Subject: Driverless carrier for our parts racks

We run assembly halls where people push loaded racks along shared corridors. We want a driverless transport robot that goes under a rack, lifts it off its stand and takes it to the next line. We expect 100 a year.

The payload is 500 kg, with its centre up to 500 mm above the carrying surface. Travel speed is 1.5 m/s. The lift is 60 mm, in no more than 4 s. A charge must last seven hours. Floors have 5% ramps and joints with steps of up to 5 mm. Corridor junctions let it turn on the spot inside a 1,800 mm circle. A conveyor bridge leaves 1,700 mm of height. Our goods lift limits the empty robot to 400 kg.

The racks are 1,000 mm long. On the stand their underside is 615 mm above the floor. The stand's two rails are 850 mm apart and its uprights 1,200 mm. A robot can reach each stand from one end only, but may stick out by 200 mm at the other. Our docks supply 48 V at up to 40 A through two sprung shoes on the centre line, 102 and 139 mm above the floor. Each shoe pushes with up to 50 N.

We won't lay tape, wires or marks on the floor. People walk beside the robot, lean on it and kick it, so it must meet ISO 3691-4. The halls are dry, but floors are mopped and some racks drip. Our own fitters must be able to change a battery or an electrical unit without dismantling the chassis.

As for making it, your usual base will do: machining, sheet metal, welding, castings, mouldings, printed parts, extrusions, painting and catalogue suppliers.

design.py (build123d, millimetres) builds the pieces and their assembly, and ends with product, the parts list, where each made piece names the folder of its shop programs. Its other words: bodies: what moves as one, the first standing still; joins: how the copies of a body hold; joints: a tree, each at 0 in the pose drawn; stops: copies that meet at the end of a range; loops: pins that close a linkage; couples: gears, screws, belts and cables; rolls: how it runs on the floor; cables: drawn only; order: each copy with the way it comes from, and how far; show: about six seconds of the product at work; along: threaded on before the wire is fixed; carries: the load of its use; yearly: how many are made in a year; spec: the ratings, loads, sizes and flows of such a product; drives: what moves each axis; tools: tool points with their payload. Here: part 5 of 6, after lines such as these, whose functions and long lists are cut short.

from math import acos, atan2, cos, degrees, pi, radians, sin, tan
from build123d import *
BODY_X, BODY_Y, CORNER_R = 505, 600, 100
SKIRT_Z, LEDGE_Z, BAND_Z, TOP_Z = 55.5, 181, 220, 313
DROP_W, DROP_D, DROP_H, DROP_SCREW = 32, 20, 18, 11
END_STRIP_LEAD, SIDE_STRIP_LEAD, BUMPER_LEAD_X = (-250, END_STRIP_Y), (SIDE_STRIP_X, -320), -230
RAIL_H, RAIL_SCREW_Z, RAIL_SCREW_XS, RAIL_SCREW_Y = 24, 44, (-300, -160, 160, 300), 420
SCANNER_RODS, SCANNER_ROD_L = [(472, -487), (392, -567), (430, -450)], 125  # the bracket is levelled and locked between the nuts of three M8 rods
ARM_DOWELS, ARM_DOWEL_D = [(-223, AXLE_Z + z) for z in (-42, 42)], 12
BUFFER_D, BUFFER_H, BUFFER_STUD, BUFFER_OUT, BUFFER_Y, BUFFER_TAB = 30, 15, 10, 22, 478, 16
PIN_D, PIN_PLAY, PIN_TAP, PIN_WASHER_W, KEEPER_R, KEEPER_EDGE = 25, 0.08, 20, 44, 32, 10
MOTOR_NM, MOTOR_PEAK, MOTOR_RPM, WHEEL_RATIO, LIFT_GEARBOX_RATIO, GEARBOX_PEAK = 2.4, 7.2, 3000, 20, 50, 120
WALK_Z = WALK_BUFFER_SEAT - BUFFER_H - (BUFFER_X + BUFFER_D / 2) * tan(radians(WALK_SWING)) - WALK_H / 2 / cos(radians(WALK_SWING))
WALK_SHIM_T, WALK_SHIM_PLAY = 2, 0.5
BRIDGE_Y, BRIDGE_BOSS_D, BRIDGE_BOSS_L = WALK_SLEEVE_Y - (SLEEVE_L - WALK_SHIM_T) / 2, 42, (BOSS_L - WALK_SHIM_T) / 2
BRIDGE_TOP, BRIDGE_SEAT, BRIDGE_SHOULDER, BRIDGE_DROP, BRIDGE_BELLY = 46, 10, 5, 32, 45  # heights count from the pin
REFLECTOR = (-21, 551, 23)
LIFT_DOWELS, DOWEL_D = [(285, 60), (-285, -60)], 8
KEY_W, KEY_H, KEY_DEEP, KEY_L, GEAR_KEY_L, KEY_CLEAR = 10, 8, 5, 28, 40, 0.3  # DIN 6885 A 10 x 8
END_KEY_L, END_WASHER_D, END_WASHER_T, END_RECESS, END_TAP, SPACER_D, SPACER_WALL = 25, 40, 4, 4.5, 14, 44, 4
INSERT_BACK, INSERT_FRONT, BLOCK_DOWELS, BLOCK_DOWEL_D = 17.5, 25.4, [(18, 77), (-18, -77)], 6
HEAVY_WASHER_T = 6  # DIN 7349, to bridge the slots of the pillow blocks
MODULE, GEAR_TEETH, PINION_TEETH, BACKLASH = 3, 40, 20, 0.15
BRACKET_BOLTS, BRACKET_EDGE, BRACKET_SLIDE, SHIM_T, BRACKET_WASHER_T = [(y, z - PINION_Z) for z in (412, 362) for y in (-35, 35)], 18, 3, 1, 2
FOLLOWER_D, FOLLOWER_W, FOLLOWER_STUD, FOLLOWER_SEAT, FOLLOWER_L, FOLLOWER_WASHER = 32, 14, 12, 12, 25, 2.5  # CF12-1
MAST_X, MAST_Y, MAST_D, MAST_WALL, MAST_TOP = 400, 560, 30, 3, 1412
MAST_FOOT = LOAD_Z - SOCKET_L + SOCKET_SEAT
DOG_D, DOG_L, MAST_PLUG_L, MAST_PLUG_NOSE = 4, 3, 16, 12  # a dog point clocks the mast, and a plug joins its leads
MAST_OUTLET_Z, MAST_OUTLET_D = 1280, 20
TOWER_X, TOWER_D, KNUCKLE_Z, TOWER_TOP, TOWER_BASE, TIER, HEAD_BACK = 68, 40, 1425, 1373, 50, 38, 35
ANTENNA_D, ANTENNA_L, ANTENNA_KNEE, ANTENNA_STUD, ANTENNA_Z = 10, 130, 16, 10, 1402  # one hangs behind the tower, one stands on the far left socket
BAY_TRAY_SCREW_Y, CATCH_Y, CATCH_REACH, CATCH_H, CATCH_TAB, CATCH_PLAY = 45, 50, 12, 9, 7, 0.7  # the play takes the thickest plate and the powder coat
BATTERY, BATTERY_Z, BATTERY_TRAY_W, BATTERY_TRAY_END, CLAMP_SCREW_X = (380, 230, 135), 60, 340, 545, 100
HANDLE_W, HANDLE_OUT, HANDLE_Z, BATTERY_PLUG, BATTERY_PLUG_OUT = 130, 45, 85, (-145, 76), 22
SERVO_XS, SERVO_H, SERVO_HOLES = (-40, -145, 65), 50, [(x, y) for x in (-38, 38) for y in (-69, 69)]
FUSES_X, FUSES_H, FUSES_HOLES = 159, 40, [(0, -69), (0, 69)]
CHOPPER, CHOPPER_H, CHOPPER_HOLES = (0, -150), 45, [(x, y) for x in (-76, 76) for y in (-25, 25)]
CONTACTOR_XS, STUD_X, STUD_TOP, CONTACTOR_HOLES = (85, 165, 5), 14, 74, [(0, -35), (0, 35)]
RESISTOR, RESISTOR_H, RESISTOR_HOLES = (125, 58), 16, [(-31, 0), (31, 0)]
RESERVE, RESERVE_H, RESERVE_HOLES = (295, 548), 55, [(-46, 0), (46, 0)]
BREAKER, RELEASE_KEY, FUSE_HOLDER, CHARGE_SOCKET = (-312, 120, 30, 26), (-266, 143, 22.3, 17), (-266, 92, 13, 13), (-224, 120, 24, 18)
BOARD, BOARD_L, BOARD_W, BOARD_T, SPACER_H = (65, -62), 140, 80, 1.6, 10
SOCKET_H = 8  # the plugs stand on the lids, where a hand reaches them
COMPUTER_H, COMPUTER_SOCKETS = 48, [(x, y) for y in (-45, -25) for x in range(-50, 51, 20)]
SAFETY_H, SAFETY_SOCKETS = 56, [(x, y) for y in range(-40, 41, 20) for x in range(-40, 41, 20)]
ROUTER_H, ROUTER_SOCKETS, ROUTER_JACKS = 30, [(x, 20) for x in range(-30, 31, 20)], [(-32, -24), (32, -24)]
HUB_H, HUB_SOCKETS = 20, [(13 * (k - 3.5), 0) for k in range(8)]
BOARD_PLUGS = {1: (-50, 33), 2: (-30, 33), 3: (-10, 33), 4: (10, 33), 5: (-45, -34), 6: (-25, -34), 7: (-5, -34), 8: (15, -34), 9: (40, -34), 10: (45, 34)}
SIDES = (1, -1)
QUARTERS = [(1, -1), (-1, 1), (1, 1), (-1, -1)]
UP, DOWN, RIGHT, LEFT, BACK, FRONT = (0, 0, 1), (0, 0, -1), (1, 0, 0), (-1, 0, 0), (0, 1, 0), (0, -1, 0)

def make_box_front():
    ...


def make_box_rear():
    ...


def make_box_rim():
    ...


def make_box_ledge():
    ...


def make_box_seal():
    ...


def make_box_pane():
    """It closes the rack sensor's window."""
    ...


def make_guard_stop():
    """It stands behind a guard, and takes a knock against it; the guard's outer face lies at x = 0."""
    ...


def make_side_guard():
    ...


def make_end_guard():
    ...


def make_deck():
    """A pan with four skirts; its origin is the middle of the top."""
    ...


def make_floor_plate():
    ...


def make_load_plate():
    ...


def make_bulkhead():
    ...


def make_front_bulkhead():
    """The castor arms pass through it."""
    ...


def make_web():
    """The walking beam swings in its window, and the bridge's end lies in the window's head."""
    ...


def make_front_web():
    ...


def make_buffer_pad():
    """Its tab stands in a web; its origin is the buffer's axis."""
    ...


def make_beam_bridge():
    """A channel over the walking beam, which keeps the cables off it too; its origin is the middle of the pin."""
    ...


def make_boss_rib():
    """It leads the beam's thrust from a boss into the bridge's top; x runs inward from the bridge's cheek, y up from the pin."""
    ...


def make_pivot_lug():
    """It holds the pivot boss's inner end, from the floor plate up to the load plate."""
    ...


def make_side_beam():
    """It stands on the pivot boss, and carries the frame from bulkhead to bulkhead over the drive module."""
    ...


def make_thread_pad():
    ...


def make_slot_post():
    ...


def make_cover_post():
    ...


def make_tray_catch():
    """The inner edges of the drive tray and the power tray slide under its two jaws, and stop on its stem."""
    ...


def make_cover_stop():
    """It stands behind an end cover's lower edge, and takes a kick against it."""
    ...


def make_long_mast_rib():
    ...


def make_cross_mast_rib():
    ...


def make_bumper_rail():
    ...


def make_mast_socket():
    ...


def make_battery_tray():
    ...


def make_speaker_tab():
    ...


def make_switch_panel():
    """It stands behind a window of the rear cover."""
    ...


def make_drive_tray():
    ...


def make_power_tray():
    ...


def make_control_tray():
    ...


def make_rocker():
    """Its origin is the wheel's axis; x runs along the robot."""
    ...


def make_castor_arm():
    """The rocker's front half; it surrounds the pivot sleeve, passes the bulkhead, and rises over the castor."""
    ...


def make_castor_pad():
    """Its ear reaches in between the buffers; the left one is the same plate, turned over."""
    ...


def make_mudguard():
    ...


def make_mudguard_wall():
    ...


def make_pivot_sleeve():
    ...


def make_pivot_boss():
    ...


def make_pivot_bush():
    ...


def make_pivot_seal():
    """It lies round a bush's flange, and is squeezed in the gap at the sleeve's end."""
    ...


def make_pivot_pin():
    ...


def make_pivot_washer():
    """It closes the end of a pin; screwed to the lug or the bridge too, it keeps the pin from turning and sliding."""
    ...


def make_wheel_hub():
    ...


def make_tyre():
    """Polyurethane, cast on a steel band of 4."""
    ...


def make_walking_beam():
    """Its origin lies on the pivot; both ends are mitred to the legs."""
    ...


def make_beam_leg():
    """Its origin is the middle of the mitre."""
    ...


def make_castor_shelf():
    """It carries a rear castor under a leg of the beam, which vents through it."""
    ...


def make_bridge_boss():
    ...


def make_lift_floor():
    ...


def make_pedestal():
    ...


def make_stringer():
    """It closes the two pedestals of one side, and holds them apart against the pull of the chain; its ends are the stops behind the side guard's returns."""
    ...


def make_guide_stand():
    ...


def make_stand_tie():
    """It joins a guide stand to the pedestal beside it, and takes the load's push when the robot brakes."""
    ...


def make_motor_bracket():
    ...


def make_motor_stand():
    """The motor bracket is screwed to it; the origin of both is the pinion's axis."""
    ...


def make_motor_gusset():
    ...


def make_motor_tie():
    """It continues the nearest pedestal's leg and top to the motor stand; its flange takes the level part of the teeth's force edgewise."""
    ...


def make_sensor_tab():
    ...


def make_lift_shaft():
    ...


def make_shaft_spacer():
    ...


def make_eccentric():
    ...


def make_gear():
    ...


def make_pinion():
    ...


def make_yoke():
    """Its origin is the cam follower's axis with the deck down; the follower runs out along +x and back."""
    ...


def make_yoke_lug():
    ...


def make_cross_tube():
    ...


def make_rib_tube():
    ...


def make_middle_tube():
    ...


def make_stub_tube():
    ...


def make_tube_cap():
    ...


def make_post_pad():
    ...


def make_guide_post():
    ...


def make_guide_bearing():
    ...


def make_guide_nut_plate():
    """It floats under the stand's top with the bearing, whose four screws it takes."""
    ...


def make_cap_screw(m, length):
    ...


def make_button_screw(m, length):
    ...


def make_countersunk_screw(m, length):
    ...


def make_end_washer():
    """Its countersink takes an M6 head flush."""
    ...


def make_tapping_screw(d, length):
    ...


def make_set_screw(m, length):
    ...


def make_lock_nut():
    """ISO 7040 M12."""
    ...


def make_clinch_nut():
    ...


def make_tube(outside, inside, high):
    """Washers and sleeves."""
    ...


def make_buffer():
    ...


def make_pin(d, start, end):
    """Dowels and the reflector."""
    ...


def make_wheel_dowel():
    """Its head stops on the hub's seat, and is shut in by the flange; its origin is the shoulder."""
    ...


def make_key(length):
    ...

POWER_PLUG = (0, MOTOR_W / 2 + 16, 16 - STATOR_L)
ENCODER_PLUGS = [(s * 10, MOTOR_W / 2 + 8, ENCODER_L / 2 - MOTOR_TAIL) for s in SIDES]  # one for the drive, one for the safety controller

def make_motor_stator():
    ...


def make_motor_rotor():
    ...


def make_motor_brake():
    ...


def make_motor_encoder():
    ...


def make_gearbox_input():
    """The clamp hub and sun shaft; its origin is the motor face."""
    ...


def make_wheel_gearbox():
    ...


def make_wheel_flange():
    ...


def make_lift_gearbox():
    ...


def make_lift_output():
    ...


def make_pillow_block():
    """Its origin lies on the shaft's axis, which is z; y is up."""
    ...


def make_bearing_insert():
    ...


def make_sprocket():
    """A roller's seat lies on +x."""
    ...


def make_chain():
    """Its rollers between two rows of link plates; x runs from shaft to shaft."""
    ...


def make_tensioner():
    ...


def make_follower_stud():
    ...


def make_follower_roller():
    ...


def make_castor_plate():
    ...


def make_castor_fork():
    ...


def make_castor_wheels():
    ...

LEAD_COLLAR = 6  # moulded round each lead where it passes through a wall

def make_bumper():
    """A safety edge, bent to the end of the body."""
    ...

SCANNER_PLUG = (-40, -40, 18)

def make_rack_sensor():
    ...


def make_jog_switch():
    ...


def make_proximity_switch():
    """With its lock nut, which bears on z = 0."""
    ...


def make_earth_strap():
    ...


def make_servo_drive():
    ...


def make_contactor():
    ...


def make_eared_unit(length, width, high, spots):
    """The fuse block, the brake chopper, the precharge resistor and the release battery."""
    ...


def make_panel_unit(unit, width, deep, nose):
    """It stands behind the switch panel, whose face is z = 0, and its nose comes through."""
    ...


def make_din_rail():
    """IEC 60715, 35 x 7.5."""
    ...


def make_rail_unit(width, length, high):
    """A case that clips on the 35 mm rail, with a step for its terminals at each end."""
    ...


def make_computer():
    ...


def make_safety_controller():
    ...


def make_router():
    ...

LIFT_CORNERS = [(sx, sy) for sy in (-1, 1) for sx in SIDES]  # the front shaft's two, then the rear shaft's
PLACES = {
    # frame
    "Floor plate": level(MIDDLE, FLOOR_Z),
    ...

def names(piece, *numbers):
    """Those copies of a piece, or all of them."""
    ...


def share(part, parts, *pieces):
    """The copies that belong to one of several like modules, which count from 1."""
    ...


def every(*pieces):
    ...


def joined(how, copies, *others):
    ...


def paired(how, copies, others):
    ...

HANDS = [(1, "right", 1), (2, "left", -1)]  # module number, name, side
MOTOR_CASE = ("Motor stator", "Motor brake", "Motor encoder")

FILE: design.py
# Welds are MIG fillets on plate and tube, plug welds on the posts, TIG stitches on the covers and guards, and spot welds on the corner bands.
# The box's walls are welded tight to the lift floor. Every screw of the drive modules, the walking beam, the castors and the lift is set with medium threadlocker.
JOINS = [
    *joined("weld", every("Bulkhead", "Front bulkhead", "Web", "Front web", "Slot post", "Pivot lug", "Side beam"), "Floor plate-1", "Load plate-1"),
    *joined("weld", every("Bumper rail", "Cover post", "Tray catch", "Cover stop", "Battery tray", "Speaker tab"), "Floor plate-1"),
    *joined("weld", every("Front web", "Pivot lug", "Side beam"), "Front bulkhead-1"),
    *paired("weld", every("Pivot boss") * 2, every("Pivot lug", "Side beam")),
    *paired("weld", every("Buffer pad"), every("Front web") * 2 + every("Web")),
    *joined("weld", names("Buffer pad", 5, 6), "Load plate-1"),
    *joined("weld", every("Web", "Side beam", "Long mast rib"), "Bulkhead-1"),
    *joined("weld", every("Long mast rib", "Cross mast rib"), "Load plate-1", "Mast socket-1"),
    *joined("weld", every("Cross mast rib"), "Web-2"),
    *joined("weld", every("Web", "Bridge boss", "Boss rib"), "Beam bridge-1"),
    *paired("weld", every("Boss rib", "Castor shelf"), every("Bridge boss", "Beam leg")),
    *joined("weld", every("Beam leg") + names("Pivot sleeve", 3), "Walking beam-1"),
    *joined("weld", every("Mast socket", "Thread pad"), "Load plate-1"),
    *joined("press", every("Lift dowel"), "Load plate-1"),
    *paired("press", every("Clinch nut"), 2 * every("Battery tray") + 2 * every("Lift floor") + 2 * every("Switch panel") + every("Beam bridge")),
    *paired("weld", names("Pivot sleeve", 1, 2) + every("Castor pad", "Mudguard"), every("Rocker", "Castor arm", "Mudguard wall")),
    *paired("press", every("Pivot bush", "Arm dowel"), names("Pivot sleeve", 1, 1, 2, 2, 3, 3) + names("Rocker", 1, 1, 2, 2)),
    *paired("press", every("Tyre", "Wheel dowel"), every("Wheel hub") * 2),
    *joined("weld", every("Box front", "Box rear", "Box ledge", "Pedestal", "Stringer", "Guide stand", "Stand tie", "Motor stand", "Motor gusset", "Sensor tab", "Guard stop"), "Lift floor-1"),
    *paired("weld", every("Pedestal"), every("Stringer") * 2),
    *paired("weld", every("Stand tie") * 2, names("Guide stand", 1, 4, 3, 2) + names("Pedestal", 1, 4, 3, 2)),
    *paired("press", every("Block dowel"), names("Pedestal", 1, 1, 2, 2, 3, 3, 4, 4)),
    *joined("weld", every("Box front", "Box rear"), "Box rim-1"),
    *joined("weld", every("Box front"), "Box rear-1"),
    *joined("weld", every("Motor gusset"), "Motor stand-1"),
    *joined("weld", every("Motor tie"), "Motor stand-1", "Pedestal-1", "Lift floor-1"),
    *joined("glue", every("Box pane"), "Box front-1"),
    *joined("glue", every("Box seal"), "Lift floor-1"),
    *joined("weld", every("Side guard"), *every("End guard")),
    *joined("weld", every("Rib tube"), *every("Cross tube")),
    *joined("weld", every("Rib tube"), "Middle tube-1"),
    *paired("weld", every("Stub tube", "Yoke lug"), names("Cross tube", 1, 1, 2, 2) * 2),
    *paired("weld", every("Tube cap"), names("Cross tube", 1, 1, 2, 2) + every("Stub tube")),
    *paired("weld", every("Post pad"), names("Rib tube", 1, 2, 1, 2)),
    *joined("glue", every("Reflector"), "Deck-1"),
    *joined("snap", every("Distribution block", "Brake relay", "Converter"), "DIN rail-1"),
    *paired("weld", every("Corner band", "Corner foot"), names("Corner wall", 1, 1, 2, 2, 3, 3, 4, 4) * 2),
    *paired("weld", every("Scanner top", "Corner top"), every("Corner wall")),
    *paired("weld", every("Side ledge"), every("Side cover")),
    *paired("press", every("Bay trim", "Lift trim", "Upper trim", "Lower trim"), every("Front web", "Lift floor", "Front bulkhead", "Bulkhead", "Front bulkhead")),
    *joined("press", names("Side trim", 1, 4), "Front bulkhead-1"),
    *joined("press", names("Side trim", 2, 3, 5, 6), "Bulkhead-1"),
    *paired("weld", every("Sensor ramp"), names("End soffit", 1, 1, 2, 2) + names("Side soffit", 1, 1, 2, 2)),
    *paired("weld", every("End top", "End soffit", "Stop cup"), every("End band") * 3),
    *paired("weld", every("Side top", "Side soffit"), every("Side band") * 2),
    *paired("glue", every("Corner pane", "End light strip", "Side light strip"), every("End band", "End soffit", "Side soffit")),
    *joined("weld", every("Head plate"), "Mast tube-1"),
    *joined("press", every("Mast grommet"), "Mast tube-1"),
    *joined("glue", every("Mast plug"), "Mast tube-1"),
    *joined("press", every("Mast receptacle"), "Mast socket-1"),
]


def put(copies, *moves):
    """One step; the moves lead from the place outward."""
    return [{"put": copies, "path": moves}]


def axis_of(copy):
    piece, _, number = copy.rpartition("-")
    return tuple(round(v, 4) + 0 for v in PLACES[piece][int(number) - 1].z_axis.direction)

def along_axis(copies, travel, rise=0):
    """Screws and other pieces that come in along their own z, one step for each direction; with a rise, over the wall that they face."""
    ways = {}
    for copy in copies:
        ways.setdefault(axis_of(copy), []).append(copy)
    over = {way: [up(rise), tuple(-4 * travel * v for v in way)] if rise else [] for way in ways}
    return [step for way, same in ways.items() for step in put(same, tuple(travel * v for v in way), *over[way])]


def group(name, steps, *moves):
    return [{"group": name, "steps": steps}, *put([f"@{name}"], *moves)]


def first(*copies):
    return [{"put": list(copies)}]


def laid(copies):
    return [{"put": copies, "in_place": "wound"}]  # edge trim and foam strip are cut from the roll and laid round their edge


def up(travel):
    return (0, 0, travel)


def bushed(n):
    return along_axis(share(n, 3, "Pivot bush"), -40) + along_axis(share(n, 3, "Pivot seal"), -20)


def drive_module(n, hand, side):
    """The module slides onto its pin from the side, and its dowels enter the castor arm, which comes through the bulkhead."""
    def mine(*pieces):
        return share(n, 2, *pieces)
    out = (side * 60, 0, 0)
    steps = (first(f"Rocker-{n}") + along_axis(names("Pivot sleeve", n), -80) + along_axis(mine("Arm dowel"), 40) + bushed(n)
             + put(mine("Wheel gearbox", "Wheel gearbox input", "Wheel flange"), (-side * 100, 0, 0)) + along_axis(mine("Wheel gearbox screw"), 70)
             + put(share(n, 3, *MOTOR_CASE, "Motor rotor"), (-side * 60, 0, 0)) + along_axis(share(n, 3, "Motor screw"), 190)
             + group(f"{hand} mudguard", first(f"Mudguard wall-{n}") + along_axis(mine("Mudguard"), 20), out) + along_axis(mine("Mudguard screw"), 90)
             + group(f"{hand} wheel", first(f"Wheel hub-{n}") + along_axis(mine("Tyre"), 60) + along_axis(mine("Wheel dowel"), 50), (side * 70, 0, 0)) + along_axis(mine("Wheel screw"), 50))
    return ([step for k, way in ((n, 1), (n + 2, -1)) for step in put(names("Buffer", k), up(way * (BUFFER_STUD + 1)), (0, -45, 0), up(110), (0, -150, 0))]
            + group(f"{hand} arm", first(f"Castor arm-{n}") + put(mine("Castor pad"), up(-20)), (0, -87.5, 0), up(58), (0, -400, 0))
            + group(f"{hand} pin", first(f"Pivot pin-{n}") + along_axis(names("Pivot washer", n), 20) + along_axis(names("Pivot screw", n), 30), (-side * 160, 0, 0), (0, 60, 0), up(300))
            + put(names("Keeper screw", n), (-side * 40, 0, 0), up(300))
            + group(f"{hand} drive", steps, (side * 450, 0, 0)) + along_axis(names("Pivot washer", n + 2), 150) + along_axis(names("Pivot screw", n + 2), 150)
            + along_axis(mine("Arm screw"), 200))


def beam_module():
    """The beam slides in from the left, midway between the bosses, and is drawn against the front one; the shim follows from below, the pin from behind."""
    beam = first("Walking beam-1") + put(every("Beam leg"), up(-70)) + put(every("Castor shelf"), up(-20)) + along_axis(names("Pivot sleeve", 3), -80) + bushed(3)
    pin = first("Pivot pin-3") + along_axis(names("Pivot washer", 5), 20) + along_axis(names("Pivot screw", 5), 30)
    return ([step for k, s in ((5, -1), (6, 1)) for step in put(names("Buffer", k), up(-BUFFER_STUD - 1), (s * 45, 0, 0), up(80))]
            + group("walking beam", beam, (0, WALK_SHIM_T / 2, 0), (-900, 0, 0)) + put(every("Beam shim"), up(-70), (0, 200, 0))
            + group("beam pin", pin, (0, 300, 0)) + along_axis(names("Keeper screw", 3), 150))


def shaft_set(n):
    def mine(*pieces):
        return share(n, 2, *pieces)
    gear = put(every("Gear key"), up(20)) + along_axis(every("Gear"), 200) + along_axis(every("Gear set screw"), 30) if n == 1 else []
    blocks = [step for k, side in ((2 * n - 1, 1), (2 * n, -1)) for step in put(share(k, 4, "Pillow block", "Bearing insert"), (side * 140, 0, 0))]
    return (first(f"Lift shaft-{n}") + gear + blocks + along_axis(mine("Insert set screw"), 50) + put(mine("Key"), up(20))
            + along_axis(mine("Sprocket", "Shaft spacer"), 90) + put(mine("Eccentric key"), up(20)) + along_axis(mine("Eccentric"), 50) + along_axis(mine("End washer"), 20)
            + along_axis(mine("End screw"), 30) + along_axis(mine("Hub set screw"), 50))


def upper_cover(n, kind, way):
    """A band with its top and soffit, and all that it carries; the ends are covers 1 and 2, the sides 3 and 4."""
    k, inward = (n - 1) % 2 + 1, tuple(-80 * v for v in way)
    steps = first(f"{kind} band-{k}")
    if kind == "End":
        stops = [k]
        steps += put([f"Stop cup-{k}"], inward)
    else:
        stops = [2 * k + 1, 2 * k + 2]
    steps += put([f"{kind} soffit-{k}"], up(-30)) + put(share(n, 4, "Sensor ramp"), up(120)) + put([f"{kind} top-{k}"], up(30))
    if kind == "End":
        steps += (put([f"Corner pane-{k}"], inward) + put([f"Depth camera-{k}"], inward) + along_axis([f"Camera bezel-{k}"], 30) + along_axis(share(k, 2, "Camera screw"), 100))
    else:
        steps += along_axis([f"Service port-{k}"], 50) + along_axis(share(k, 2, "Port screw"), 40)
    steps += (along_axis(names("Stop button", *stops), 60) + put(names("Stop contacts", *stops), inward)
              + put(share(n, 4, "Drop sensor"), up(12), inward) + put(share(n, 4, "Junction box"), inward) + along_axis(share(n, 4, "Drop sensor screw", "Junction screw"), 20)
              + [step for lamp in (2 * n - 1, 2 * n) for step in along_axis(share(lamp, 8, "Lamp base", "Lamp lens"), 30)] + along_axis(share(n, 4, "Lamp screw"), 30)
              + put([f"{kind} light strip-{k}"], up(-20)))
    return group(f"upper cover {n}", steps, tuple(160 * v for v in way))


def scanner_mount(n):
    """Three rods, locked in the floor plate; the scanner's bracket is levelled on their middle nuts, and clamped by the upper ones."""
    side = SIDES[n - 1]
    out = (0, -side * 200, 0)
    lock, middle, upper = (share(n + 2 * k, 6, "Scanner nut") for k in range(3))
    return (put(share(n, 2, "Scanner rod"), up(30), out) + put(lock, up(SCANNER_ROD_L), out) + put(middle, up(35), out)
            + group(f"scanner {n}", first(f"Scanner bracket-{n}") + put([f"Scanner-{n}"], up(30)) + along_axis(share(n, 2, "Scanner screw"), 30), up(26), (side * 170, 0, 0))
            + put(upper, up(100), (side * 170, 0, 0)) + put([f"Corner sensor-{n}"], up(-5), (-side * 120, 0, 0)))


def corner_cover(n):
    x, y = QUARTERS[n - 1]
    steps = (first(f"Corner wall-{n}") + put(share(n, 4, "Corner band"), (x * 150, y * 150, 0)) + put(share(n, 4, "Corner foot"), up(-60))
             + put([every("Scanner top", "Corner top")[n - 1]], up(20)))
    return group(f"corner cover {n}", steps, up(48 if n < 3 else 22), (x * 150, y * 150, 0))  # the first two pass over the scanners


LIFT_BASE = (
    first("Lift floor-1") + put(names("Clinch nut", 3, 4), up(-20)) + put(every("Pedestal", "Guide stand", "Motor stand", "Sensor tab", "Guard stop"), up(230))
    + put(every("Motor gusset", "Motor tie", "Stand tie", "Stringer"), up(230))
    + put(every("Box ledge"), up(230)) + put(every("Box front"), up(230)) + put(every("Box rear"), up(230)) + put(every("Box rim"), up(150))
    + put(every("Proximity switch"), (0, 70, 0), up(200)) + put(every("Box pane"), (0, 1, 0), (-60, 0, 0), (0, 60, 0), up(120))
    + put(every("Rack sensor"), (-40, 0, 0), (0, 60, 0), up(120)) + along_axis(every("Rack sensor screw"), 30, 120) + along_axis(every("Jog switch"), 40) + along_axis(every("Jog screw"), 30)
    + [step for n, (sx, sy) in enumerate(LIFT_CORNERS, 1) for step in put(names("Guide nut plate", n), (-sx * 85, 0, 0), up(120))]
    + put(every("Guide bearing"), up(120)) + along_axis(every("Guide screw"), 120) + put(every("Chain tensioner"), up(230)) + along_axis(every("Tensioner screw"), 230)
    + put(every("Bracket shim"), (-20, 0, 0), up(150)) + put(every("Motor bracket"), (-20, 0, 0), up(150))
    + [step for piece in ("Bracket washer", "Bracket bolt") for step in put(every(piece), (-40, 0, 0), up(150))]
    + put(every("Lift gearbox", "Lift gearbox input", "Lift output"), (-62, 0, 0), up(150))
    + along_axis(every("Lift gearbox screw"), 300) + along_axis(every("Pinion"), -300) + along_axis(every("Pinion set screw"), 60)
    + group("front shaft", shaft_set(1), (0, -15, 0), up(150)) + group("rear shaft", shaft_set(2), up(150)) + along_axis(every("Block dowel"), 150)
    + put(every("Block washer"), up(120)) + along_axis(every("Block bolt"), 150)
    + [step for s, numbers in ((1, (1, 2, 5, 6)), (-1, (3, 4, 7, 8))) for step in put(names("Block nut", *numbers), up(-25), (s * 75, 0, 0), up(200))]
    + put(share(3, 3, *MOTOR_CASE, "Motor rotor"), (-37, 0, 0), up(150)) + put(share(3, 3, "Motor screw"), (-185, 0, 0), up(150))
    + [{"put": every("Chain"), "in_place": "threaded"}] + laid(every("Lift trim", "Box seal")))
DECK_FRAME_STEPS = (
    first(*every("Cross tube")) + put(every("Rib tube"), up(60)) + put(every("Middle tube", "Stub tube"), up(60)) + along_axis(every("Tube cap"), 30) + put(every("Post pad", "Yoke lug"), up(-30))
    + put(every("Guide post"), up(-30)) + along_axis(every("Post screw"), 90) + put(every("Yoke"), up(-80)) + along_axis(every("Yoke screw"), 40))
ORDER = (
    # 1. the welded frame
    first("Floor plate-1") + put(every("Bulkhead", "Front bulkhead"), up(300))
    + group("battery tray", first("Battery tray-1") + put(names("Clinch nut", 1, 2), up(-40)), up(300))
    + group("bridge", first("Beam bridge-1") + put(every("Boss rib"), up(-90)) + along_axis(every("Bridge boss"), -50) + put(names("Clinch nut", 7), (0, -10, 0), up(-50))
            + [step for n, s in ((1, -1), (2, 1)) for copy in (f"Web-{n}", f"Buffer pad-{n + 4}") for step in put([copy], (s * 20, 0, 0))], up(300))
    + [step for n, hand, side in HANDS for step in group(f"{hand} web", first(f"Front web-{n}") + put(names("Buffer pad", n, n + 2), (side * 20, 0, 0)), up(300))]
    + [step for n, hand, side in HANDS for step in
       group(f"{hand} pivot", first(f"Pivot lug-{n}") + along_axis(names("Pivot boss", n), 30) + put(names("Side beam", n), (side * 30, 0, 0)), up(300))]
    + put(every("Bumper rail", "Slot post", "Cover post", "Tray catch", "Speaker tab"), up(300)) + put(every("Cover stop"), up(300))
    + group("load plate", first("Load plate-1") + put(every("Mast socket", "Thread pad"), up(-70)) + put(every("Long mast rib", "Cross mast rib"), up(-70)), up(80))
    + put(every("Lift dowel"), up(30)) + put(every("Mast receptacle"), up(-10), (0, 100, 0))
    # 2. bumpers
    + put(["Bumper-1"], (0, -260, 0)) + put(["Bumper-2"], (0, 260, 0)) + along_axis(every("Bumper screw"), 25, 40)
    + put(every("Earth strap"), up(-30)) + along_axis(every("Strap screw"), 30)
    # 3. drive modules, walking beam and castors
    + [step for module in HANDS for step in drive_module(*module)] + beam_module()
    + [step for n in range(1, 5) for step in put(share(n, 4, "Castor plate", "Castor fork", "Castor wheels"), up(-140))] + along_axis(every("Castor screw"), 140)
    # 4. electrics
    + group("drive tray", first("Drive tray-1") + put(every("Servo drive", "Fuse block"), up(60)) + along_axis(every("Servo screw") + names("Unit screw", 1, 2), 60), up(CATCH_PLAY / 2), (520, 0, 0))
    + group("power tray", first("Power tray-1") + put(every("Contactor", "DIN rail", "Precharge resistor"), up(80)) + along_axis(every("Contactor screw", "Rail screw") + names("Unit screw", 3, 4), 90)
            + put(every("Distribution block", "Brake relay", "Converter"), up(130)), up(CATCH_PLAY / 2), (-520, 0, 0))
    + put(every("Brake chopper"), up(300)) + put(names("Unit screw", 5, 6, 7, 8), up(300))
    + put(every("Release battery"), up(150), (0, 130, 0)) + put(names("Unit screw", 9, 10), up(150), (0, 130, 0))
    + group("switch panel", first("Switch panel-1") + put(names("Clinch nut", 5, 6), up(20)) + along_axis(every("Breaker", "Release switch", "Fuse holder", "Charge socket"), -60)
            + along_axis(every("Panel screw"), 20), up(25), (0, 120, 0)) + along_axis(every("Panel foot screw"), 30)
    + group("control tray", first("Control tray-1") + put(every("Computer", "Safety controller", "Router", "Board spacer"), up(180)) + along_axis(every("Control screw"), 180)
            + put(every("Light board"), up(180)) + along_axis(every("Board screw"), 180), up(25), (0, -380, 0))
    + put(names("Tray screw", 1, 2), up(20), (120, 0, 0)) + put(names("Tray screw", 3, 4), up(20), (-120, 0, 0)) + put(names("Tray screw")[4:], up(130), (0, -330, 0))
    + put(every("Cable tray"), up(25), (0, -950, 0))
    + [step for k, s in ((1, 1), (2, -1)) for step in put(share(k, 2, "Cable tray screw"), (0, -s * 60, 0), up(-15), (-120, 0, 0), up(150))]
    + laid(every("Bay trim", "Side trim", "Upper trim", "Lower trim"))
    + put(every("Speaker"), (0, 10, 0), up(80), (0, -120, 0)) + along_axis(every("Speaker screw"), 60)
    + group("charge block", first("Charge block-1") + put(every("Charge contact"), (0, -30, 0))
            + [step for piece in ("Contact sleeve", "Contact washer", "Contact screw") for step in along_axis(every(piece), 70)], up(25), (0, -110, 0))
    + [step for piece in ("Wide washer", "Charge block screw") for step in put(every(piece), up(145), (0, -120, 0))]
    + [step for n in (1, 2) for step in scanner_mount(n)] + along_axis(every("Corner sensor screw"), 30)
    # 5 to 7. the lift
    + group("lift", LIFT_BASE + group("deck frame", DECK_FRAME_STEPS, up(250))
            + along_axis(every("Follower washer"), 130) + [step for n in range(1, 5) for step in along_axis(share(n, 4, "Follower stud", "Follower roller"), 130)], up(30))
    + along_axis(every("Lift bolt"), 300) + group("guards", first(*every("End guard")) + put(["Side guard-1"], (40, 0, 0)) + put(["Side guard-2"], (-40, 0, 0)), up(260))
    + along_axis(every("Guard screw"), 80)
    + put(every("Deck"), up(90)) + along_axis(every("Bright deck screw", "Black deck screw", "Reflector"), 20)
    # 8. battery
    + put(every("Battery"), (0, 380, 0)) + put(every("Battery clamp"), (0, 140, 0)) + along_axis(every("Clamp screw"), 30)
    # 9. covers
    + [step for n in range(1, 5) for step in corner_cover(n)]
    + [step for n, s in ((1, 1), (2, -1)) for step in
       put([every("Front cover", "Rear cover")[n - 1]], (0, -s * 110, 0))
       + group(f"side cover {n}", first(f"Side cover-{n}") + put([f"Side ledge-{n}"], up(20)), (s * 130, 0, 0))]
    + along_axis(every("Corner screw"), 40) + along_axis(every("Ledge screw"), 160)
    + upper_cover(1, "End", FRONT) + upper_cover(2, "End", BACK) + upper_cover(3, "Side", RIGHT) + upper_cover(4, "Side", LEFT) + along_axis(every("Top screw"), 30)
    # 10. mast
    + group("mast", first("Mast tube-1") + put(every("Head plate"), up(30)) + along_axis(every("Mast grommet"), 30) + put(every("Mast plug"), up(-30))
            + along_axis(every("Mast antenna"), 30) + along_axis(names("Antenna nut", 1), 30) + put(every("Lidar base", "Lidar body", "Lidar hood"), up(40)) + along_axis(every("Lidar screw"), 30)
            + put(every("Tower base", "Amber tier", "Green tier", "Red tier", "Tower cap"), (0, -80, 0)) + along_axis(every("Tower screw"), 30), up(80))
    + group("antenna cap", first("Antenna cap-1") + along_axis(every("Body antenna"), 30) + along_axis(names("Antenna nut", 2), 30), up(40))
    + put(every("Dark socket cap", "Socket cap"), up(40)) + along_axis(every("Mast lock screw"), 40) + along_axis(every("Socket set screw"), 40))


JACKET, RED_CORE, ORANGE, BEND = "black rubber", "#b3202a plastic", "#e2701a plastic", 3.6
OVER_BRIDGE = WALK_Z + BRIDGE_TOP + 4  # leads cross the walking beam on its bridge, and are tied to it


def on(copy, *point):
    """A point of a copy, in the robot's coordinates."""
    piece, _, number = copy.rpartition("-")
    return tuple((PLACES[piece][int(number) - 1] * Pos(*point)).position)


def sockets_of(copy, spots, high):
    return [on(copy, x, y, high + SOCKET_H) for x, y in spots]


def servo(number, x, y):
    return on(f"Servo drive-{number}", x, y, SERVO_H)


def bars(x, y):
    """A terminal of the distribution block, on its top or on one of its steps."""
    return on("Distribution block-1", x, y, 50 if abs(y) < 24 else 32)


def route(start, end, axes, *turns):
    """Corners along the axes named; the last run on each axis goes to the end, those before it to the turns."""
    corners, turns = [start], list(turns)
    for k, axis in enumerate(axes):
        i = "xyz".index(axis)
        corners.append(tuple(corners[-1][j] if j != i else turns.pop(0) if axis in axes[k + 1:] else end[i] for j in range(3)))
    return corners


def cable(d, corners, finish=JACKET, to="frame"):
    """Straight runs with bends of BEND diameters' radius. To another body it ends in an arch, which hangs free between the last two bends."""
    points = [Vector(c) for c in corners]
    ways = [(b - a).normalized() for a, b in zip(points, points[1:])]
    through = [(points[0], ways[0])]
    for point, come, go in zip(points[1:], ways, ways[1:]):
        r, half = BEND * d, acos(come.dot(go)) / 2
        through += [(point - come * r * tan(half), come), (point + (go - come).normalized() * (r / cos(half) - r), (come + go).normalized()), (point + go * r * tan(half), go)]
    through.append((points[-1], ways[-1]))
    held = [("frame", through)] if to == "frame" else [("frame", through[:-5]), (to, through[-3:])]
    return {"d": d, "finish": finish, "through": [[body, [round(v, 2) for v in point], [round(v, 4) for v in way]] for body, part in held for point, way in part]}


def lead(d, *way, finish=JACKET, to="frame"):
    return cable(d, route(*way), finish, to)


def twin_leads(d, *way):
    """A lead inside an upper cover, and its like in the cover opposite."""
    return [cable(d, [(s * x, s * y, z) for x, y, z in route(*way)]) for s in SIDES]


def arch(start, end, z):
    return [start, (*start[:2], z), (*end[:2], z), end]


PC, PLC = sockets_of("Computer-1", COMPUTER_SOCKETS, COMPUTER_H), sockets_of("Safety controller-1", SAFETY_SOCKETS, SAFETY_H)
LAN, PLUG = sockets_of("Router-1", ROUTER_SOCKETS, ROUTER_H), {n: on("Light board-1", *spot, BOARD_T) for n, spot in BOARD_PLUGS.items()}
JACKS = sockets_of("Router-1", ROUTER_JACKS, ROUTER_H)
END_BOX, SIDE_BOX = (sockets_of(f"Junction box-{n}", HUB_SOCKETS, HUB_H) for n in (1, 3))
STUDS = [[on(copy, s * STUD_X, 0, STUD_TOP) for s in (-1, 1)] for copy in every("Contactor")]
LIDAR_LOOP = [(21, -23, 1426), (21, -42, 1426), (21, -36, 1366), (-40, -22, 1326), (-45, -3, MAST_OUTLET_Z - 2), (6, -3, MAST_OUTLET_Z - 2), (6, -3, MAST_FOOT + MAST_PLUG_L)]
TOWER_LOOP = [(66, 0, 1438), (66, -6, 1464), (40, -40, 1432), (14, -50, 1380), (-72, -14, 1338), (-40, 3, MAST_OUTLET_Z + 2), (6, 3, MAST_OUTLET_Z + 2), (6, 3, MAST_FOOT + MAST_PLUG_L)]
ANTENNA_LOOP = [(TOWER_X, HEAD_BACK - ANTENNA_STUD, ANTENNA_Z), (TOWER_X, 13, ANTENNA_Z), (36, 13, ANTENNA_Z - 6), (28, -24, 1364), (-26, -28, 1302), (-36, -10, 1258),
                (-22, 3, MAST_OUTLET_Z - 4), (-2, 3, MAST_OUTLET_Z - 4), (-2, 3, MAST_FOOT + MAST_PLUG_L)]


def fuses(x, y):
    return on("Fuse block-1", x, y, FUSES_H)


def battery_plug(x, z):
    return on("Battery-1", BATTERY_PLUG[0] + x, BATTERY[1] / 2 + 12, BATTERY_PLUG[1] + z)


def receptacle(y, x=0):
    return on("Mast receptacle-1", x, y, -MAST_PLUG_NOSE - 4)


def wheel_arches(n, side):
    """A wheel motor's two leads from its drive; they hang free, and follow the rocker."""
    return [(10, arch(servo(n, side * 30, -50), on(f"Motor stator-{n}", *POWER_PLUG), 208), ORANGE),
            (6, arch(servo(n, -side * 30, -50), on(f"Motor encoder-{n}", *ENCODER_PLUGS[n - 1]), 185), JACKET)]


WHEEL_CABLES = [cable(d, corners, finish, f"{hand} rocker") for n, hand, side in HANDS for d, corners, finish in wheel_arches(n, side)]
# 48 V, 63 A: battery (own 80 A fuse) - lockable breaker on the switch panel - live bar - contactors 1 and 2 in series - fuse block,
#   all on 16 mm2 cores; from its four 32 A fuses, a pair of 6 mm2 to each servo drive and to the brake chopper, which takes what
#   the motors feed back when the battery is full or cut off. Contactor 1 closes first, and the drives charge through 22 ohms.
#   Charging, 40 A: the two contacts - contactor 3 - live bar - breaker - battery, on 16 mm2; the contacts are dead until the dock
#   answers. The socket for a charging cable (20 A, own fuse) hangs on the breaker's load side.
# 24 V, 10 A: breaker - 10 A fuse - converter - the drives' logic and, through the brake relay, the three brakes, 48 W; and the light
#   board, which has a fuse for each plug: computer 35 W, safety controller with coils and sensors 26 W, router 5 W, lights 33 W.
#   The release battery and its key switch open both wheel brakes, to tow a dead robot; the safety controller reads that switch.
# 5 V: the board's regulator for its own chips (20 mA), and the computer's USB for the cameras (0.8 A).
# Motors, 20 A and 60 A peak: right wheel on drive 1, left wheel on drive 2, lift on drive 3. The orange cable holds the phases
#   (4 mm2) and the pair of the 24 V brake, which the drive's brake output feeds; the black one is the encoder's. The drives and
#   the battery hang on the computer's CAN bus.
# Safety controller: the six stop buttons (two channels each), the reset buttons and eight drop sensors come through the covers'
#   junction boxes; both scanners, both bumpers, the jog switch and the rack sensor come direct. It switches the scanners' fields by
#   the second output of each wheel's encoder and by the lift's two proximity switches. Its outputs hold contactors 1 and 2, the
#   brake relay and the drives' safe torque off: a stop button drops all four, and the spring brakes close. It also switches
#   contactor 3. The on and off buttons of the service ports pass its terminals on their way to the battery's own switch.
# Light board: four light strips and eight marker lamps through the junction boxes, and the tower's three tiers.
# Computer: lidar, both corner sensors, both cameras and the speaker. Router: both service ports, and a coaxial lead to each antenna.
# Every window that a cable passes has an edge trim. Ties hold the runs to each other and to the cable tray, and each lead ends
#   in a keyed plug or a ferrule; ties and loose plug halves are left out
CABLES = [
    *WHEEL_CABLES,
    # 48 V
    lead(8, battery_plug(-22, 6), on("Breaker-1", -12, 22, -49), "xy", finish=RED_CORE),  # battery plus
    lead(8, battery_plug(-22, -6), on("Breaker-1", -12, 10, -49), "xy"),  # battery minus
    lead(8, on("Breaker-1", 2, -10, -49), bars(-27, 33), "yzxyxz", 484, 173, -415, finish=RED_CORE),  # breaker to the live bar
    lead(8, on("Breaker-1", 14, -22, -49), bars(-27, -33), "yzxyxz", 484, 165, -410),  # breaker to the minus bar
    lead(8, bars(27, 12), STUDS[0][0], "zyxyz", 145, 260, finish=RED_CORE),  # live bar to the first contactor
    lead(8, STUDS[0][1], STUDS[1][1], "zxz", 155, finish=RED_CORE),  # first to second contactor
    lead(8, STUDS[1][0], fuses(-20, 45), "zyxyz", 145, 125, finish=RED_CORE),  # second contactor to the fuses
    lead(8, bars(27, -33), fuses(20, 45), "zxyz", 155),  # minus bar to the fuse block
    lead(3, on("Contactor-2", STUD_X, 10, 66), on("Precharge resistor-1", 18, 0, RESISTOR_H), "yxz", finish=RED_CORE),  # precharge, in
    lead(3, on("Precharge resistor-1", -18, 0, RESISTOR_H), on("Contactor-2", -STUD_X, 10, 66), "zyxy", 210, finish=RED_CORE),  # precharge, out
    lead(9, fuses(-20, 15), servo(1, 10, 50), "zxyzyxz", 115, 285, 135, 180),  # both poles to the right drive
    lead(9, fuses(20, 15), servo(2, 10, 50), "zyxyz", 130, 125),  # both poles to the left drive
    lead(9, fuses(-20, -15), servo(3, -10, 50), "zyxz", 125),  # both poles to the lift drive
    lead(9, fuses(-20, -45), on("Brake chopper-1", 50, 0, CHOPPER_H), "zxyxyz", 115, 290, 50),  # both poles to the brake chopper
    lead(8, on("Contact screw-3", 0, 0, 5), STUDS[2][1], "yxyzxyz", -485, -130, -250, 200, finish=RED_CORE),  # upper charging contact
    lead(8, STUDS[2][0], bars(0, 33), "zyxyz", 175, 125, finish=RED_CORE),  # charging contactor to the live bar
    lead(8, on("Contact screw-2", 0, 0, 5), bars(0, -33), "yzxyxyxz", -540, 165, -160, -245, -225),  # lower charging contact
    lead(7, on("Breaker-1", -19, -4.5, -25), on("Charge socket-1", 15, -4.5, -25), "x"),  # both poles to the charging socket
    lead(3, on("Breaker-1", -19, -22, -25), on("Fuse holder-1", 10, 6, -25), "x", finish=RED_CORE),  # breaker to the 10 A fuse
    lead(3, on("Fuse holder-1", 0, 0, -33), on("Converter-1", 8, 53, 98), "yzyxyxz", 505, 182, 468, -415, finish=RED_CORE),  # converter plus
    lead(3, on("Distribution block-1", -20, 42, 20), on("Converter-1", -8, 53, 98), "yzxz", 155),  # converter minus
    # lift motor
    lead(10, servo(3, -30, -50), on("Motor stator-3", *POWER_PLUG), "zyxzy", 190, -10, finish=ORANGE),  # phases and brake
    lead(6, servo(3, -10, -50), on("Motor encoder-3", *ENCODER_PLUGS[0]), "zxyzxy", 220, 30, -170),  # encoder
    # 24 V
    lead(6, on("Converter-1", 12, -53, 98), PLUG[1], "zxyzxyz", 165, -235, -260, 85),  # converter to board
    lead(4, on("Converter-1", -12, -53, 98), on("Brake relay-1", 0, -33, 72), "zxyzyz", 185, 185, 155),  # converter to the brake relay
    lead(4, on("Converter-1", 0, -53, 98), on("Release battery-1", -20, 0, RESERVE_H), "zyzyxzyxzyzxzyz", 175, 210, 205, 250, 142, 258, 308, 182, OVER_BRIDGE, 517, 210, 139),  # trickle charge
    lead(5, on("Brake relay-1", 0, 33, 72), servo(2, -30, 50), "zyxyxyz", 135, 260, -140, 195),  # logic, and brakes through the relay
    lead(5, servo(2, 30, 50), servo(1, -30, 50), "zxz", 115),  # logic and brakes, on to the right drive
    lead(5, servo(1, 30, 50), servo(3, -30, 50), "zxz", 115),  # logic and brakes, on to the lift drive
    lead(4, on("Release battery-1", 20, 0, RESERVE_H), on("Release switch-1", -8, 12, -39), "zyzxzy", 170, 512, 204),  # release battery to its key switch
    lead(4, on("Release switch-1", 8, 12, -39), servo(1, 10, -50), "yzxzyzxyzxyz", 508, 224, -182, OVER_BRIDGE, 287, 253, -135, 255, 220),  # release of the right brake
    lead(4, on("Release switch-1", -8, -12, -39), servo(2, -10, -50), "yxzxzyzxyzxyz", 522, -215, 210, -167, OVER_BRIDGE, 308, 253, 30, 175, 110),  # release of the left brake
    lead(5, PLUG[2], PC[0], "zyzxz", 115, 155),  # computer
    lead(5, PLUG[3], PLC[0], "zxzxyz", 170, 10, 130),  # safety controller
    lead(4, PLUG[4], LAN[3], "zyxyz", 105, -405),  # router
    # buses and safety outputs
    lead(4, PLUG[10], PC[3], "zyxzyz", 110, -355, 140),  # RS-485
    lead(5, PC[1], LAN[0], "zxyxz", 140, -60),  # Ethernet to the router
    lead(5, PC[5], PLC[5], "zyxyz", 150, -445),  # Ethernet to the safety controller
    lead(5, PC[8], servo(2, -10, 0), "zyxyz", 120, 125),  # CAN to the drives
    lead(5, servo(2, 30, 0), servo(1, -30, 0), "zxz", 115),  # CAN, on to the right drive
    lead(5, servo(1, 10, 0), servo(3, -10, 0), "zxz", 125),  # CAN, on to the lift drive
    lead(5, servo(3, 10, 0), battery_plug(22, 16), "zxyxyxzx", 110, 410, 280, 215, -70),  # CAN to the battery
    lead(4, PLC[15], battery_plug(-10, 24), "zxyzyxzyxz", 130, -80, 180, 245, 280, -195, 175),  # on and off
    lead(5, PLC[22], servo(2, -30, 0), "zyxyxz", 135, 125, 5),  # safe torque off
    lead(5, servo(2, 10, 0), servo(1, -10, 0), "zxz", 125),  # safe torque off, on to the right drive
    lead(5, servo(1, 30, 0), servo(3, -30, 0), "zxz", 115),  # safe torque off, on to the lift drive
    lead(4, PLC[17], on("Contactor-1", 0, -18, 58), "zxzyxz", 150, -90, 120),  # coil and mirror contact of the first contactor
    lead(4, PLC[19], on("Contactor-2", 0, -18, 58), "zyxz", 165),  # coil and mirror contact of the second
    lead(4, PLC[16], on("Contactor-3", 0, -18, 58), "zxyxz", 135, -75),  # coil of the charging contactor
    lead(4, PLC[21], on("Brake relay-1", 0, -10, 90), "zyzxyxzxz", 131, -260, 200, -210, -310, 150),  # coils and feedback of the brake relay
    # trunks of the four upper covers
    lead(6, on("Junction box-1", 20, 8, 10), PLC[1], "yxyz", -540),  # buttons and drop sensors, front
    lead(6, on("Junction box-2", 20, 8, 10), PLC[12], "yzxyxzyz", 540, 300, 175, 290, 245),  # buttons and drop sensors, rear
    lead(6, on("Junction box-3", 20, 8, 10), PLC[14], "xyxz", 425),  # buttons and drop sensors, right
    lead(6, on("Junction box-4", 20, 8, 10), PLC[10], "xyzxyz", -290, -10, 180),  # buttons and drop sensors, left
    lead(5, on("Junction box-1", -20, 8, 10), PLUG[5], "yzyxyz", -495, 175, -545),  # lights, front
    lead(5, on("Junction box-2", -20, 8, 10), PLUG[6], "yzyxzyzyxz", 540, 290, 300, 80, 250, -460, 110),  # lights, rear
    lead(5, on("Junction box-3", -20, 8, 10), PLUG[8], "xyxyz", 435, -540),  # lights, right
    lead(5, on("Junction box-4", -20, 8, 10), PLUG[7], "xzxyzxyxyz", -255, 195, -215, -260, 95, 15, -445),  # lights, left
    # sensors and switches
    lead(6, PLC[24], on("Motor encoder-1", *ENCODER_PLUGS[1]), "zxyxz", 170, 60, to="right rocker"),  # safe speed of the right wheel
    lead(6, PLC[20], on("Motor encoder-2", *ENCODER_PLUGS[0]), "zyxz", 170, to="left rocker"),  # safe speed of the left wheel
    lead(4, on("Proximity switch-1", 0, 0, 16), PLC[18], "yxyzyzxz", 205, 75, 175, 255, 155),  # deck down
    lead(4, on("Proximity switch-2", 0, 0, 16), PLC[23], "yxyzyzxz", 205, 60, 175, 245, 135),  # deck up
    lead(4, on("Release switch-1", 8, -12, -39), PLC[6], "yzxyzxzyzxyzyzxz", 535, 100, -235, 505, 217, -175, OVER_BRIDGE, 293, 253, -85, 244, 125, 155),  # signal contact of the brake release
    lead(6, on("Scanner-1", *SCANNER_PLUG), PLC[4], "xyxz", 195),  # front scanner
    lead(6, on("Scanner-2", *SCANNER_PLUG), PLC[11], "xzxzyzxyz", -290, 215, -160, OVER_BRIDGE, 300, 245),  # rear scanner
    lead(4, on("Bumper-1", BUMPER_LEAD_X, LEAD_COLLAR - BODY_Y, RAIL_SCREW_Z), PLC[2], "yxyzyz", -530, -415, 125),  # front bumper
    lead(4, on("Bumper-2", BUMPER_LEAD_X, LEAD_COLLAR - BODY_Y, RAIL_SCREW_Z), PLC[13], "yxyzxyz", 505, 195, 280, 245),  # rear bumper
    lead(4, on("Jog switch-1", -10.85, 0, -12), PLC[9], "xzyzyxz", 20, 325, -165, 180),  # jog switch
    lead(4, on("Rack sensor-1", 10, 0, 6), PLC[7], "xzyxyzyxz", 45, 330, -450, 15, -170, 160),  # rack sensor
    lead(4, on("Depth camera-1", 0, 0, -22), PC[2], "yzxyzyz", -535, 235, -500, 130),  # front camera
    lead(4, on("Depth camera-2", 0, 0, -22), PC[9], "yzyzxyzyxz", 530, 298, 288, 245, 40, -340, 140),  # rear camera
    lead(5, on("Corner sensor-1", 0, 22, -25), PC[6], "yzxz", 230),  # front corner sensor
    lead(5, on("Corner sensor-2", 0, 22, -25), PC[10], "yzxyzxyz", 260, 245, 115, -295, 120),  # rear corner sensor
    lead(5, on("Service port-1", 0, 0, -18), LAN[2], "xzyxyzxz", 430, 225, -350, 75, 110),  # right service port
    lead(5, on("Service port-2", 0, 0, -18), LAN[1], "xzyxzyz", -430, 225, -370, 130),  # left service port
    lead(4, on("Speaker-1", 0, 0, -32), PC[4], "yxyz", -510),  # speaker
    lead(4.5, receptacle(-5), PC[11], "zxyxzxyzxyz", 215, 435, 155, 385, 165, 135, -315, 125),  # lidar, from the foot of the mast
    lead(4.5, receptacle(5), PLUG[9], "zyxzyxyz", 215, 310, 252, 250, 245),  # signal tower, from the foot of the mast
    lead(5, receptacle(-3, -8), JACKS[1], "zyxzyxyzyxz", 223, 310, 260, 262, 245, -20, -380, 200),  # mast antenna, from the foot of the mast
    lead(5, on("Body antenna-1", 0, 0, -ANTENNA_STUD), JACKS[0], "zyxyzxyzyz", 235, 310, -252, 245, 271, -400, 200),  # body antenna
    # lidar, signal tower and antenna, down the mast to its plug
    *[cable(d, [(MAST_X + x, MAST_Y + y, z) for x, y, z in loop]) for d, loop in ((4.5, LIDAR_LOOP), (4.5, TOWER_LOOP), (3, ANTENNA_LOOP))],
    # inside the upper covers
    *twin_leads(3, END_BOX[0], on("Lamp base-2", 0, 0, -LEAD_COLLAR), "zxy"),
    *twin_leads(3, END_BOX[1], on("Drop sensor-2", 0, 4, DROP_H), "zxyxyz", 300, -250, -550),
    *twin_leads(3, END_BOX[2], (*END_STRIP_LEAD, BAND_Z + LEAD_COLLAR), "zyxz", 300),
    *twin_leads(4, END_BOX[7], on("Stop contacts-1", -15, 0, -38), "zxzyx", 300, 170),
    *twin_leads(3, END_BOX[6], on("Drop sensor-1", 0, 4, DROP_H), "zyxyz", 300, -550),
    *twin_leads(3, END_BOX[5], on("Lamp base-1", 0, 0, -LEAD_COLLAR), "zyxzy", 300, -545),
    *twin_leads(4, SIDE_BOX[0], on("Stop contacts-4", 0, 0, -46), "zxyzx", 300, 405),
    *twin_leads(3, SIDE_BOX[1], (*SIDE_STRIP_LEAD, BAND_Z + LEAD_COLLAR), "zxyxz", 295, 420),
    *twin_leads(3, SIDE_BOX[2], on("Drop sensor-6", 0, 4, DROP_H), "zxyxz", 295, 415),
    *twin_leads(3, SIDE_BOX[3], on("Lamp base-6", 0, 0, -LEAD_COLLAR), "zyzx", 300),
    *twin_leads(3, SIDE_BOX[7], on("Service port-1", -35, 0, -18), "zxyx", 440),
    *twin_leads(4, SIDE_BOX[6], on("Stop contacts-3", 0, 0, -46), "zyxzx", 300, 405),
    *twin_leads(3, SIDE_BOX[5], on("Drop sensor-5", 0, 4, DROP_H), "zxyxz", 295, 440),
    *twin_leads(3, SIDE_BOX[4], on("Lamp base-5", 0, 0, -LEAD_COLLAR), "zxyzxzx", 290, 440, 249.5, 480),
]

# The servo drives limit each peak to what the gearboxes bear.
WHEEL_DRIVE = {"rated": round(0.9 * WHEEL_RATIO * MOTOR_NM), "peak": min(GEARBOX_PEAK, round(0.9 * WHEEL_RATIO * MOTOR_PEAK)), "speed": 6 * MOTOR_RPM / WHEEL_RATIO, "brake": True}
LIFT_RATIO = LIFT_GEARBOX_RATIO * GEAR_TEETH / PINION_TEETH
LIFT_RATED, PAYLOAD = round(0.875 * LIFT_RATIO * MOTOR_NM), 500


def each(name, piece):
    return [place * piece for place in PLACES[name]]


if __name__ == "__main__":
    assembly = Compound(children=[
        *each("Floor plate", make_floor_plate()),  # Floor plate
        *each("Load plate", make_load_plate()),  # Load plate
        *each("Bulkhead", make_bulkhead()),  # Bulkhead
        *each("Front bulkhead", make_front_bulkhead()),  # Front bulkhead
        *each("Web", make_web()),  # Web
        *each("Front web", make_front_web()),  # Front web
        *each("Beam bridge", make_beam_bridge()),  # Beam bridge
        *each("Bridge boss", make_bridge_boss()),  # Bridge boss
        *each("Boss rib", make_boss_rib()),  # Boss rib
        *each("Pivot lug", make_pivot_lug()),  # Pivot lug
        *each("Side beam", make_side_beam()),  # Side beam
        *each("Pivot boss", make_pivot_boss()),  # Pivot boss
        *each("Thread pad", make_thread_pad()),  # Thread pad
        *each("Buffer pad", make_buffer_pad()),  # Buffer pad
        *each("Slot post", make_slot_post()),  # Slot post
        *each("Cover post", make_cover_post()),  # Cover post
        *each("Tray catch", make_tray_catch()),  # Tray catch
        *each("Bumper rail", make_bumper_rail()),  # Bumper rail
        *each("Cover stop", make_cover_stop()),  # Cover stop
        *each("Long mast rib", make_long_mast_rib()),  # Long mast rib
        *each("Cross mast rib", make_cross_mast_rib()),  # Cross mast rib
        *each("Mast socket", make_mast_socket()),  # Mast socket
        *each("Battery tray", make_battery_tray()),  # Battery tray
        *each("Speaker tab", make_speaker_tab()),  # Speaker tab
        *each("Clinch nut", make_clinch_nut()),  # Clinch nut
        *each("Lift dowel", make_pin(DOWEL_D, 0, 12)),  # Lift dowel
        *each("Bumper", make_bumper()),  # Bumper
        *each("Bumper screw", make_button_screw(5, 10)),  # Bumper screw
        *each("Earth strap", make_earth_strap()),  # Earth strap
        *each("Strap screw", make_button_screw(4, 6)),  # Strap screw
        *each("Castor plate", make_castor_plate()),  # Castor plate
        *each("Castor fork", make_castor_fork()),  # Castor fork
        *each("Castor wheels", make_castor_wheels()),  # Castor wheels
        *each("Castor screw", make_cap_screw(8, 16)),  # Castor screw
        *each("Walking beam", make_walking_beam()),  # Walking beam
        *each("Beam leg", make_beam_leg()),  # Beam leg
        *each("Castor shelf", make_castor_shelf()),  # Castor shelf
        *each("Beam shim", make_tube(BRIDGE_BOSS_D, PIN_D + WALK_SHIM_PLAY, WALK_SHIM_T)),  # Beam shim
        *each("Rocker", make_rocker()),  # Rocker
        *each("Pivot sleeve", make_pivot_sleeve()),  # Pivot sleeve
        *each("Pivot bush", make_pivot_bush()),  # Pivot bush
        *each("Pivot seal", make_pivot_seal()),  # Pivot seal
        *each("Pivot pin", make_pivot_pin()),  # Pivot pin
        *each("Pivot washer", make_pivot_washer()),  # Pivot washer
        *each("Pivot screw", make_cap_screw(10, 20)),  # Pivot screw
        *each("Keeper screw", make_cap_screw(6, 16)),  # Keeper screw
        *each("Buffer", make_buffer()),  # Buffer
        *each("Castor arm", make_castor_arm()),  # Castor arm
        *each("Castor pad", make_castor_pad()),  # Castor pad
        *each("Arm dowel", make_pin(ARM_DOWEL_D, 0, 28)),  # Arm dowel
        *each("Arm screw", make_cap_screw(10, 30)),  # Arm screw
        *each("Mudguard", make_mudguard()),  # Mudguard
        *each("Mudguard wall", make_mudguard_wall()),  # Mudguard wall
        *each("Mudguard screw", make_button_screw(6, 12)),  # Mudguard screw
        *each("Wheel gearbox", make_wheel_gearbox()),  # Wheel gearbox
        *each("Wheel gearbox input", make_gearbox_input()),  # Wheel gearbox input
        *each("Wheel flange", make_wheel_flange()),  # Wheel flange
        *each("Wheel gearbox screw", make_cap_screw(6, 25)),  # Wheel gearbox screw
        *each("Wheel hub", make_wheel_hub()),  # Wheel hub
        *each("Tyre", make_tyre()),  # Tyre
        *each("Wheel screw", make_cap_screw(6, 20)),  # Wheel screw
        *each("Wheel dowel", make_wheel_dowel()),  # Wheel dowel
        *each("Motor stator", make_motor_stator()),  # Motor stator
        *each("Motor rotor", make_motor_rotor()),  # Motor rotor
        *each("Motor brake", make_motor_brake()),  # Motor brake
        *each("Motor encoder", make_motor_encoder()),  # Motor encoder
        *each("Motor screw", make_cap_screw(6, 20)),  # Motor screw
        *each("Lift floor", make_lift_floor()),  # Lift floor
        *each("Box front", make_box_front()),  # Box front
        *each("Box rear", make_box_rear()),  # Box rear
        *each("Box rim", make_box_rim()),  # Box rim
        *each("Box ledge", make_box_ledge()),  # Box ledge
        *each("Box seal", make_box_seal()),  # Box seal
        *each("Box pane", make_box_pane()),  # Box pane
        *each("Guard stop", make_guard_stop()),  # Guard stop
        *each("Pedestal", make_pedestal()),  # Pedestal
        *each("Stringer", make_stringer()),  # Stringer
        *each("Guide stand", make_guide_stand()),  # Guide stand
        *each("Stand tie", make_stand_tie()),  # Stand tie
        *each("Motor stand", make_motor_stand()),  # Motor stand
        *each("Motor bracket", make_motor_bracket()),  # Motor bracket
        *each("Bracket shim", make_tube(28, 10.5, SHIM_T)),  # Bracket shim
        *each("Bracket washer", make_tube(20, 10.5, BRACKET_WASHER_T)),  # Bracket washer
        *each("Bracket bolt", make_cap_screw(10, 25)),  # Bracket bolt
        *each("Motor gusset", make_motor_gusset()),  # Motor gusset
        *each("Motor tie", make_motor_tie()),  # Motor tie
        *each("Sensor tab", make_sensor_tab()),  # Sensor tab
        *each("Lift bolt", make_cap_screw(10, 25)),  # Lift bolt
        *each("Lift gearbox", make_lift_gearbox()),  # Lift gearbox
        *each("Lift gearbox input", make_gearbox_input()),  # Lift gearbox input
        *each("Lift output", make_lift_output()),  # Lift output
        *each("Lift gearbox screw", make_cap_screw(10, 25)),  # Lift gearbox screw
        *each("Pinion", make_pinion()),  # Pinion
        *each("Pinion set screw", make_set_screw(6, 6)),  # Pinion set screw
        *each("Gear", make_gear()),  # Gear
        *each("Gear key", make_key(GEAR_KEY_L)),  # Gear key
        *each("Gear set screw", make_set_screw(8, 8)),  # Gear set screw
        *each("Lift shaft", make_lift_shaft()),  # Lift shaft
        *each("Key", make_key(KEY_L)),  # Key
        *each("Eccentric key", make_key(END_KEY_L)),  # Eccentric key
        *each("Shaft spacer", make_shaft_spacer()),  # Shaft spacer
        *each("Hub set screw", make_set_screw(8, 8)),  # Hub set screw
        *each("End washer", make_end_washer()),  # End washer
        *each("End screw", make_countersunk_screw(6, 16)),  # End screw
        *each("Pillow block", make_pillow_block()),  # Pillow block
        *each("Bearing insert", make_bearing_insert()),  # Bearing insert
        *each("Insert set screw", make_set_screw(6, 6)),  # Insert set screw
        *each("Block washer", make_tube(30, 13, HEAVY_WASHER_T)),  # Block washer
        *each("Block bolt", make_cap_screw(12, 45)),  # Block bolt
        *each("Block nut", make_lock_nut()),  # Block nut
        *each("Block dowel", make_pin(BLOCK_DOWEL_D, 0, 22)),  # Block dowel
        *each("Sprocket", make_sprocket()),  # Sprocket
        *each("Chain", make_chain()),  # Chain
        *each("Chain tensioner", make_tensioner()),  # Chain tensioner
        *each("Tensioner screw", make_cap_screw(6, 16)),  # Tensioner screw
        *each("Eccentric", make_eccentric()),  # Eccentric
        *each("Follower stud", make_follower_stud()),  # Follower stud
        *each("Follower roller", make_follower_roller()),  # Follower roller
        *each("Follower washer", make_tube(24, 13, FOLLOWER_WASHER)),  # Follower washer
        *each("Guide bearing", make_guide_bearing()),  # Guide bearing
        *each("Guide nut plate", make_guide_nut_plate()),  # Guide nut plate
        *each("Guide screw", make_cap_screw(6, 25)),  # Guide screw
        *each("Proximity switch", make_proximity_switch()),  # Proximity switch
        *each("Rack sensor", make_rack_sensor()),  # Rack sensor
        *each("Rack sensor screw", make_button_screw(3, 10)),  # Rack sensor screw
        *each("Jog switch", make_jog_switch()),  # Jog switch
        *each("Jog screw", make_tapping_screw(2.9, 9.5)),  # Jog screw
        *each("Cross tube", make_cross_tube()),  # Cross tube
        *each("Rib tube", make_rib_tube()),  # Rib tube
        *each("Middle tube", make_middle_tube()),  # Middle tube
        *each("Stub tube", make_stub_tube()),  # Stub tube
        *each("Tube cap", make_tube_cap()),  # Tube cap
        *each("Post pad", make_post_pad()),  # Post pad
        *each("Guide post", make_guide_post()),  # Guide post
        *each("Post screw", make_cap_screw(10, 20)),  # Post screw
        *each("Yoke lug", make_yoke_lug()),  # Yoke lug
        *each("Yoke", make_yoke()),  # Yoke
        *each("Yoke screw", make_cap_screw(8, 20)),  # Yoke screw
        *each("Side guard", make_side_guard()),  # Side guard
        *each("End guard", make_end_guard()),  # End guard
        *each("Guard screw", make_button_screw(5, 8)),  # Guard screw
        *each("Deck", make_deck()),  # Deck
        *each("Bright deck screw", make_countersunk_screw(4, 8)),  # Bright deck screw
        *each("Black deck screw", make_countersunk_screw(4, 8)),  # Black deck screw
        *each("Reflector", make_pin(REFLECTOR[2], 0, 2)),  # Reflector
        *each("Drive tray", make_drive_tray()),  # Drive tray
        *each("Power tray", make_power_tray()),  # Power tray
        *each("Control tray", make_control_tray()),  # Control tray
        *each("Tray screw", make_cap_screw(4, 12)),  # Tray screw
        *each("Servo drive", make_servo_drive()),  # Servo drive
        *each("Servo screw", make_cap_screw(4, 10)),  # Servo screw
        *each("Fuse block", make_eared_unit(76, 124, FUSES_H, FUSES_HOLES)),  # Fuse block
        *each("Brake chopper", make_eared_unit(140, 70, CHOPPER_H, CHOPPER_HOLES)),  # Brake chopper
        *each("Precharge resistor", make_eared_unit(50, 20, RESISTOR_H, RESISTOR_HOLES)),  # Precharge resistor
        *each("Release battery", make_eared_unit(80, 60, RESERVE_H, RESERVE_HOLES)),  # Release battery
        *each("Unit screw", make_cap_screw(4, 10)),  # Unit screw
        *each("Contactor", make_contactor()),  # Contactor
        *each("Contactor screw", make_cap_screw(4, 10)),  # Contactor screw
        *each("DIN rail", make_din_rail()),  # DIN rail
        *each("Rail screw", make_cap_screw(4, 6)),  # Rail screw
        *each("Distribution block", make_rail_unit(72, 84, 50)),  # Distribution block
        *each("Brake relay", make_rail_unit(22.5, 84, 90)),  # Brake relay
        *each("Converter", make_rail_unit(40, 124, 116)),  # Converter
        *each("Switch panel", make_switch_panel()),  # Switch panel
        *each("Breaker", make_panel_unit(BREAKER, 38, 46, (20, 8, 18))),  # Breaker
        *each("Release switch", make_panel_unit(RELEASE_KEY, 30, 36, (3, 14, 4))),  # Release switch
        *each("Fuse holder", make_panel_unit(FUSE_HOLDER, 20, 30, (8, 8, 8))),  # Fuse holder
        *each("Charge socket", make_panel_unit(CHARGE_SOCKET, 30, 30, (16, 16, 6))),  # Charge socket
        *each("Panel screw", make_button_screw(3, 8)),  # Panel screw
        *each("Panel foot screw", make_button_screw(6, 12)),  # Panel foot screw
        *each("Computer", make_computer()),  # Computer
        *each("Safety controller", make_safety_controller()),  # Safety controller
        *each("Router", make_router()),  # Router
        *each("Control screw", make_cap_screw(4, 10)),  # Control screw
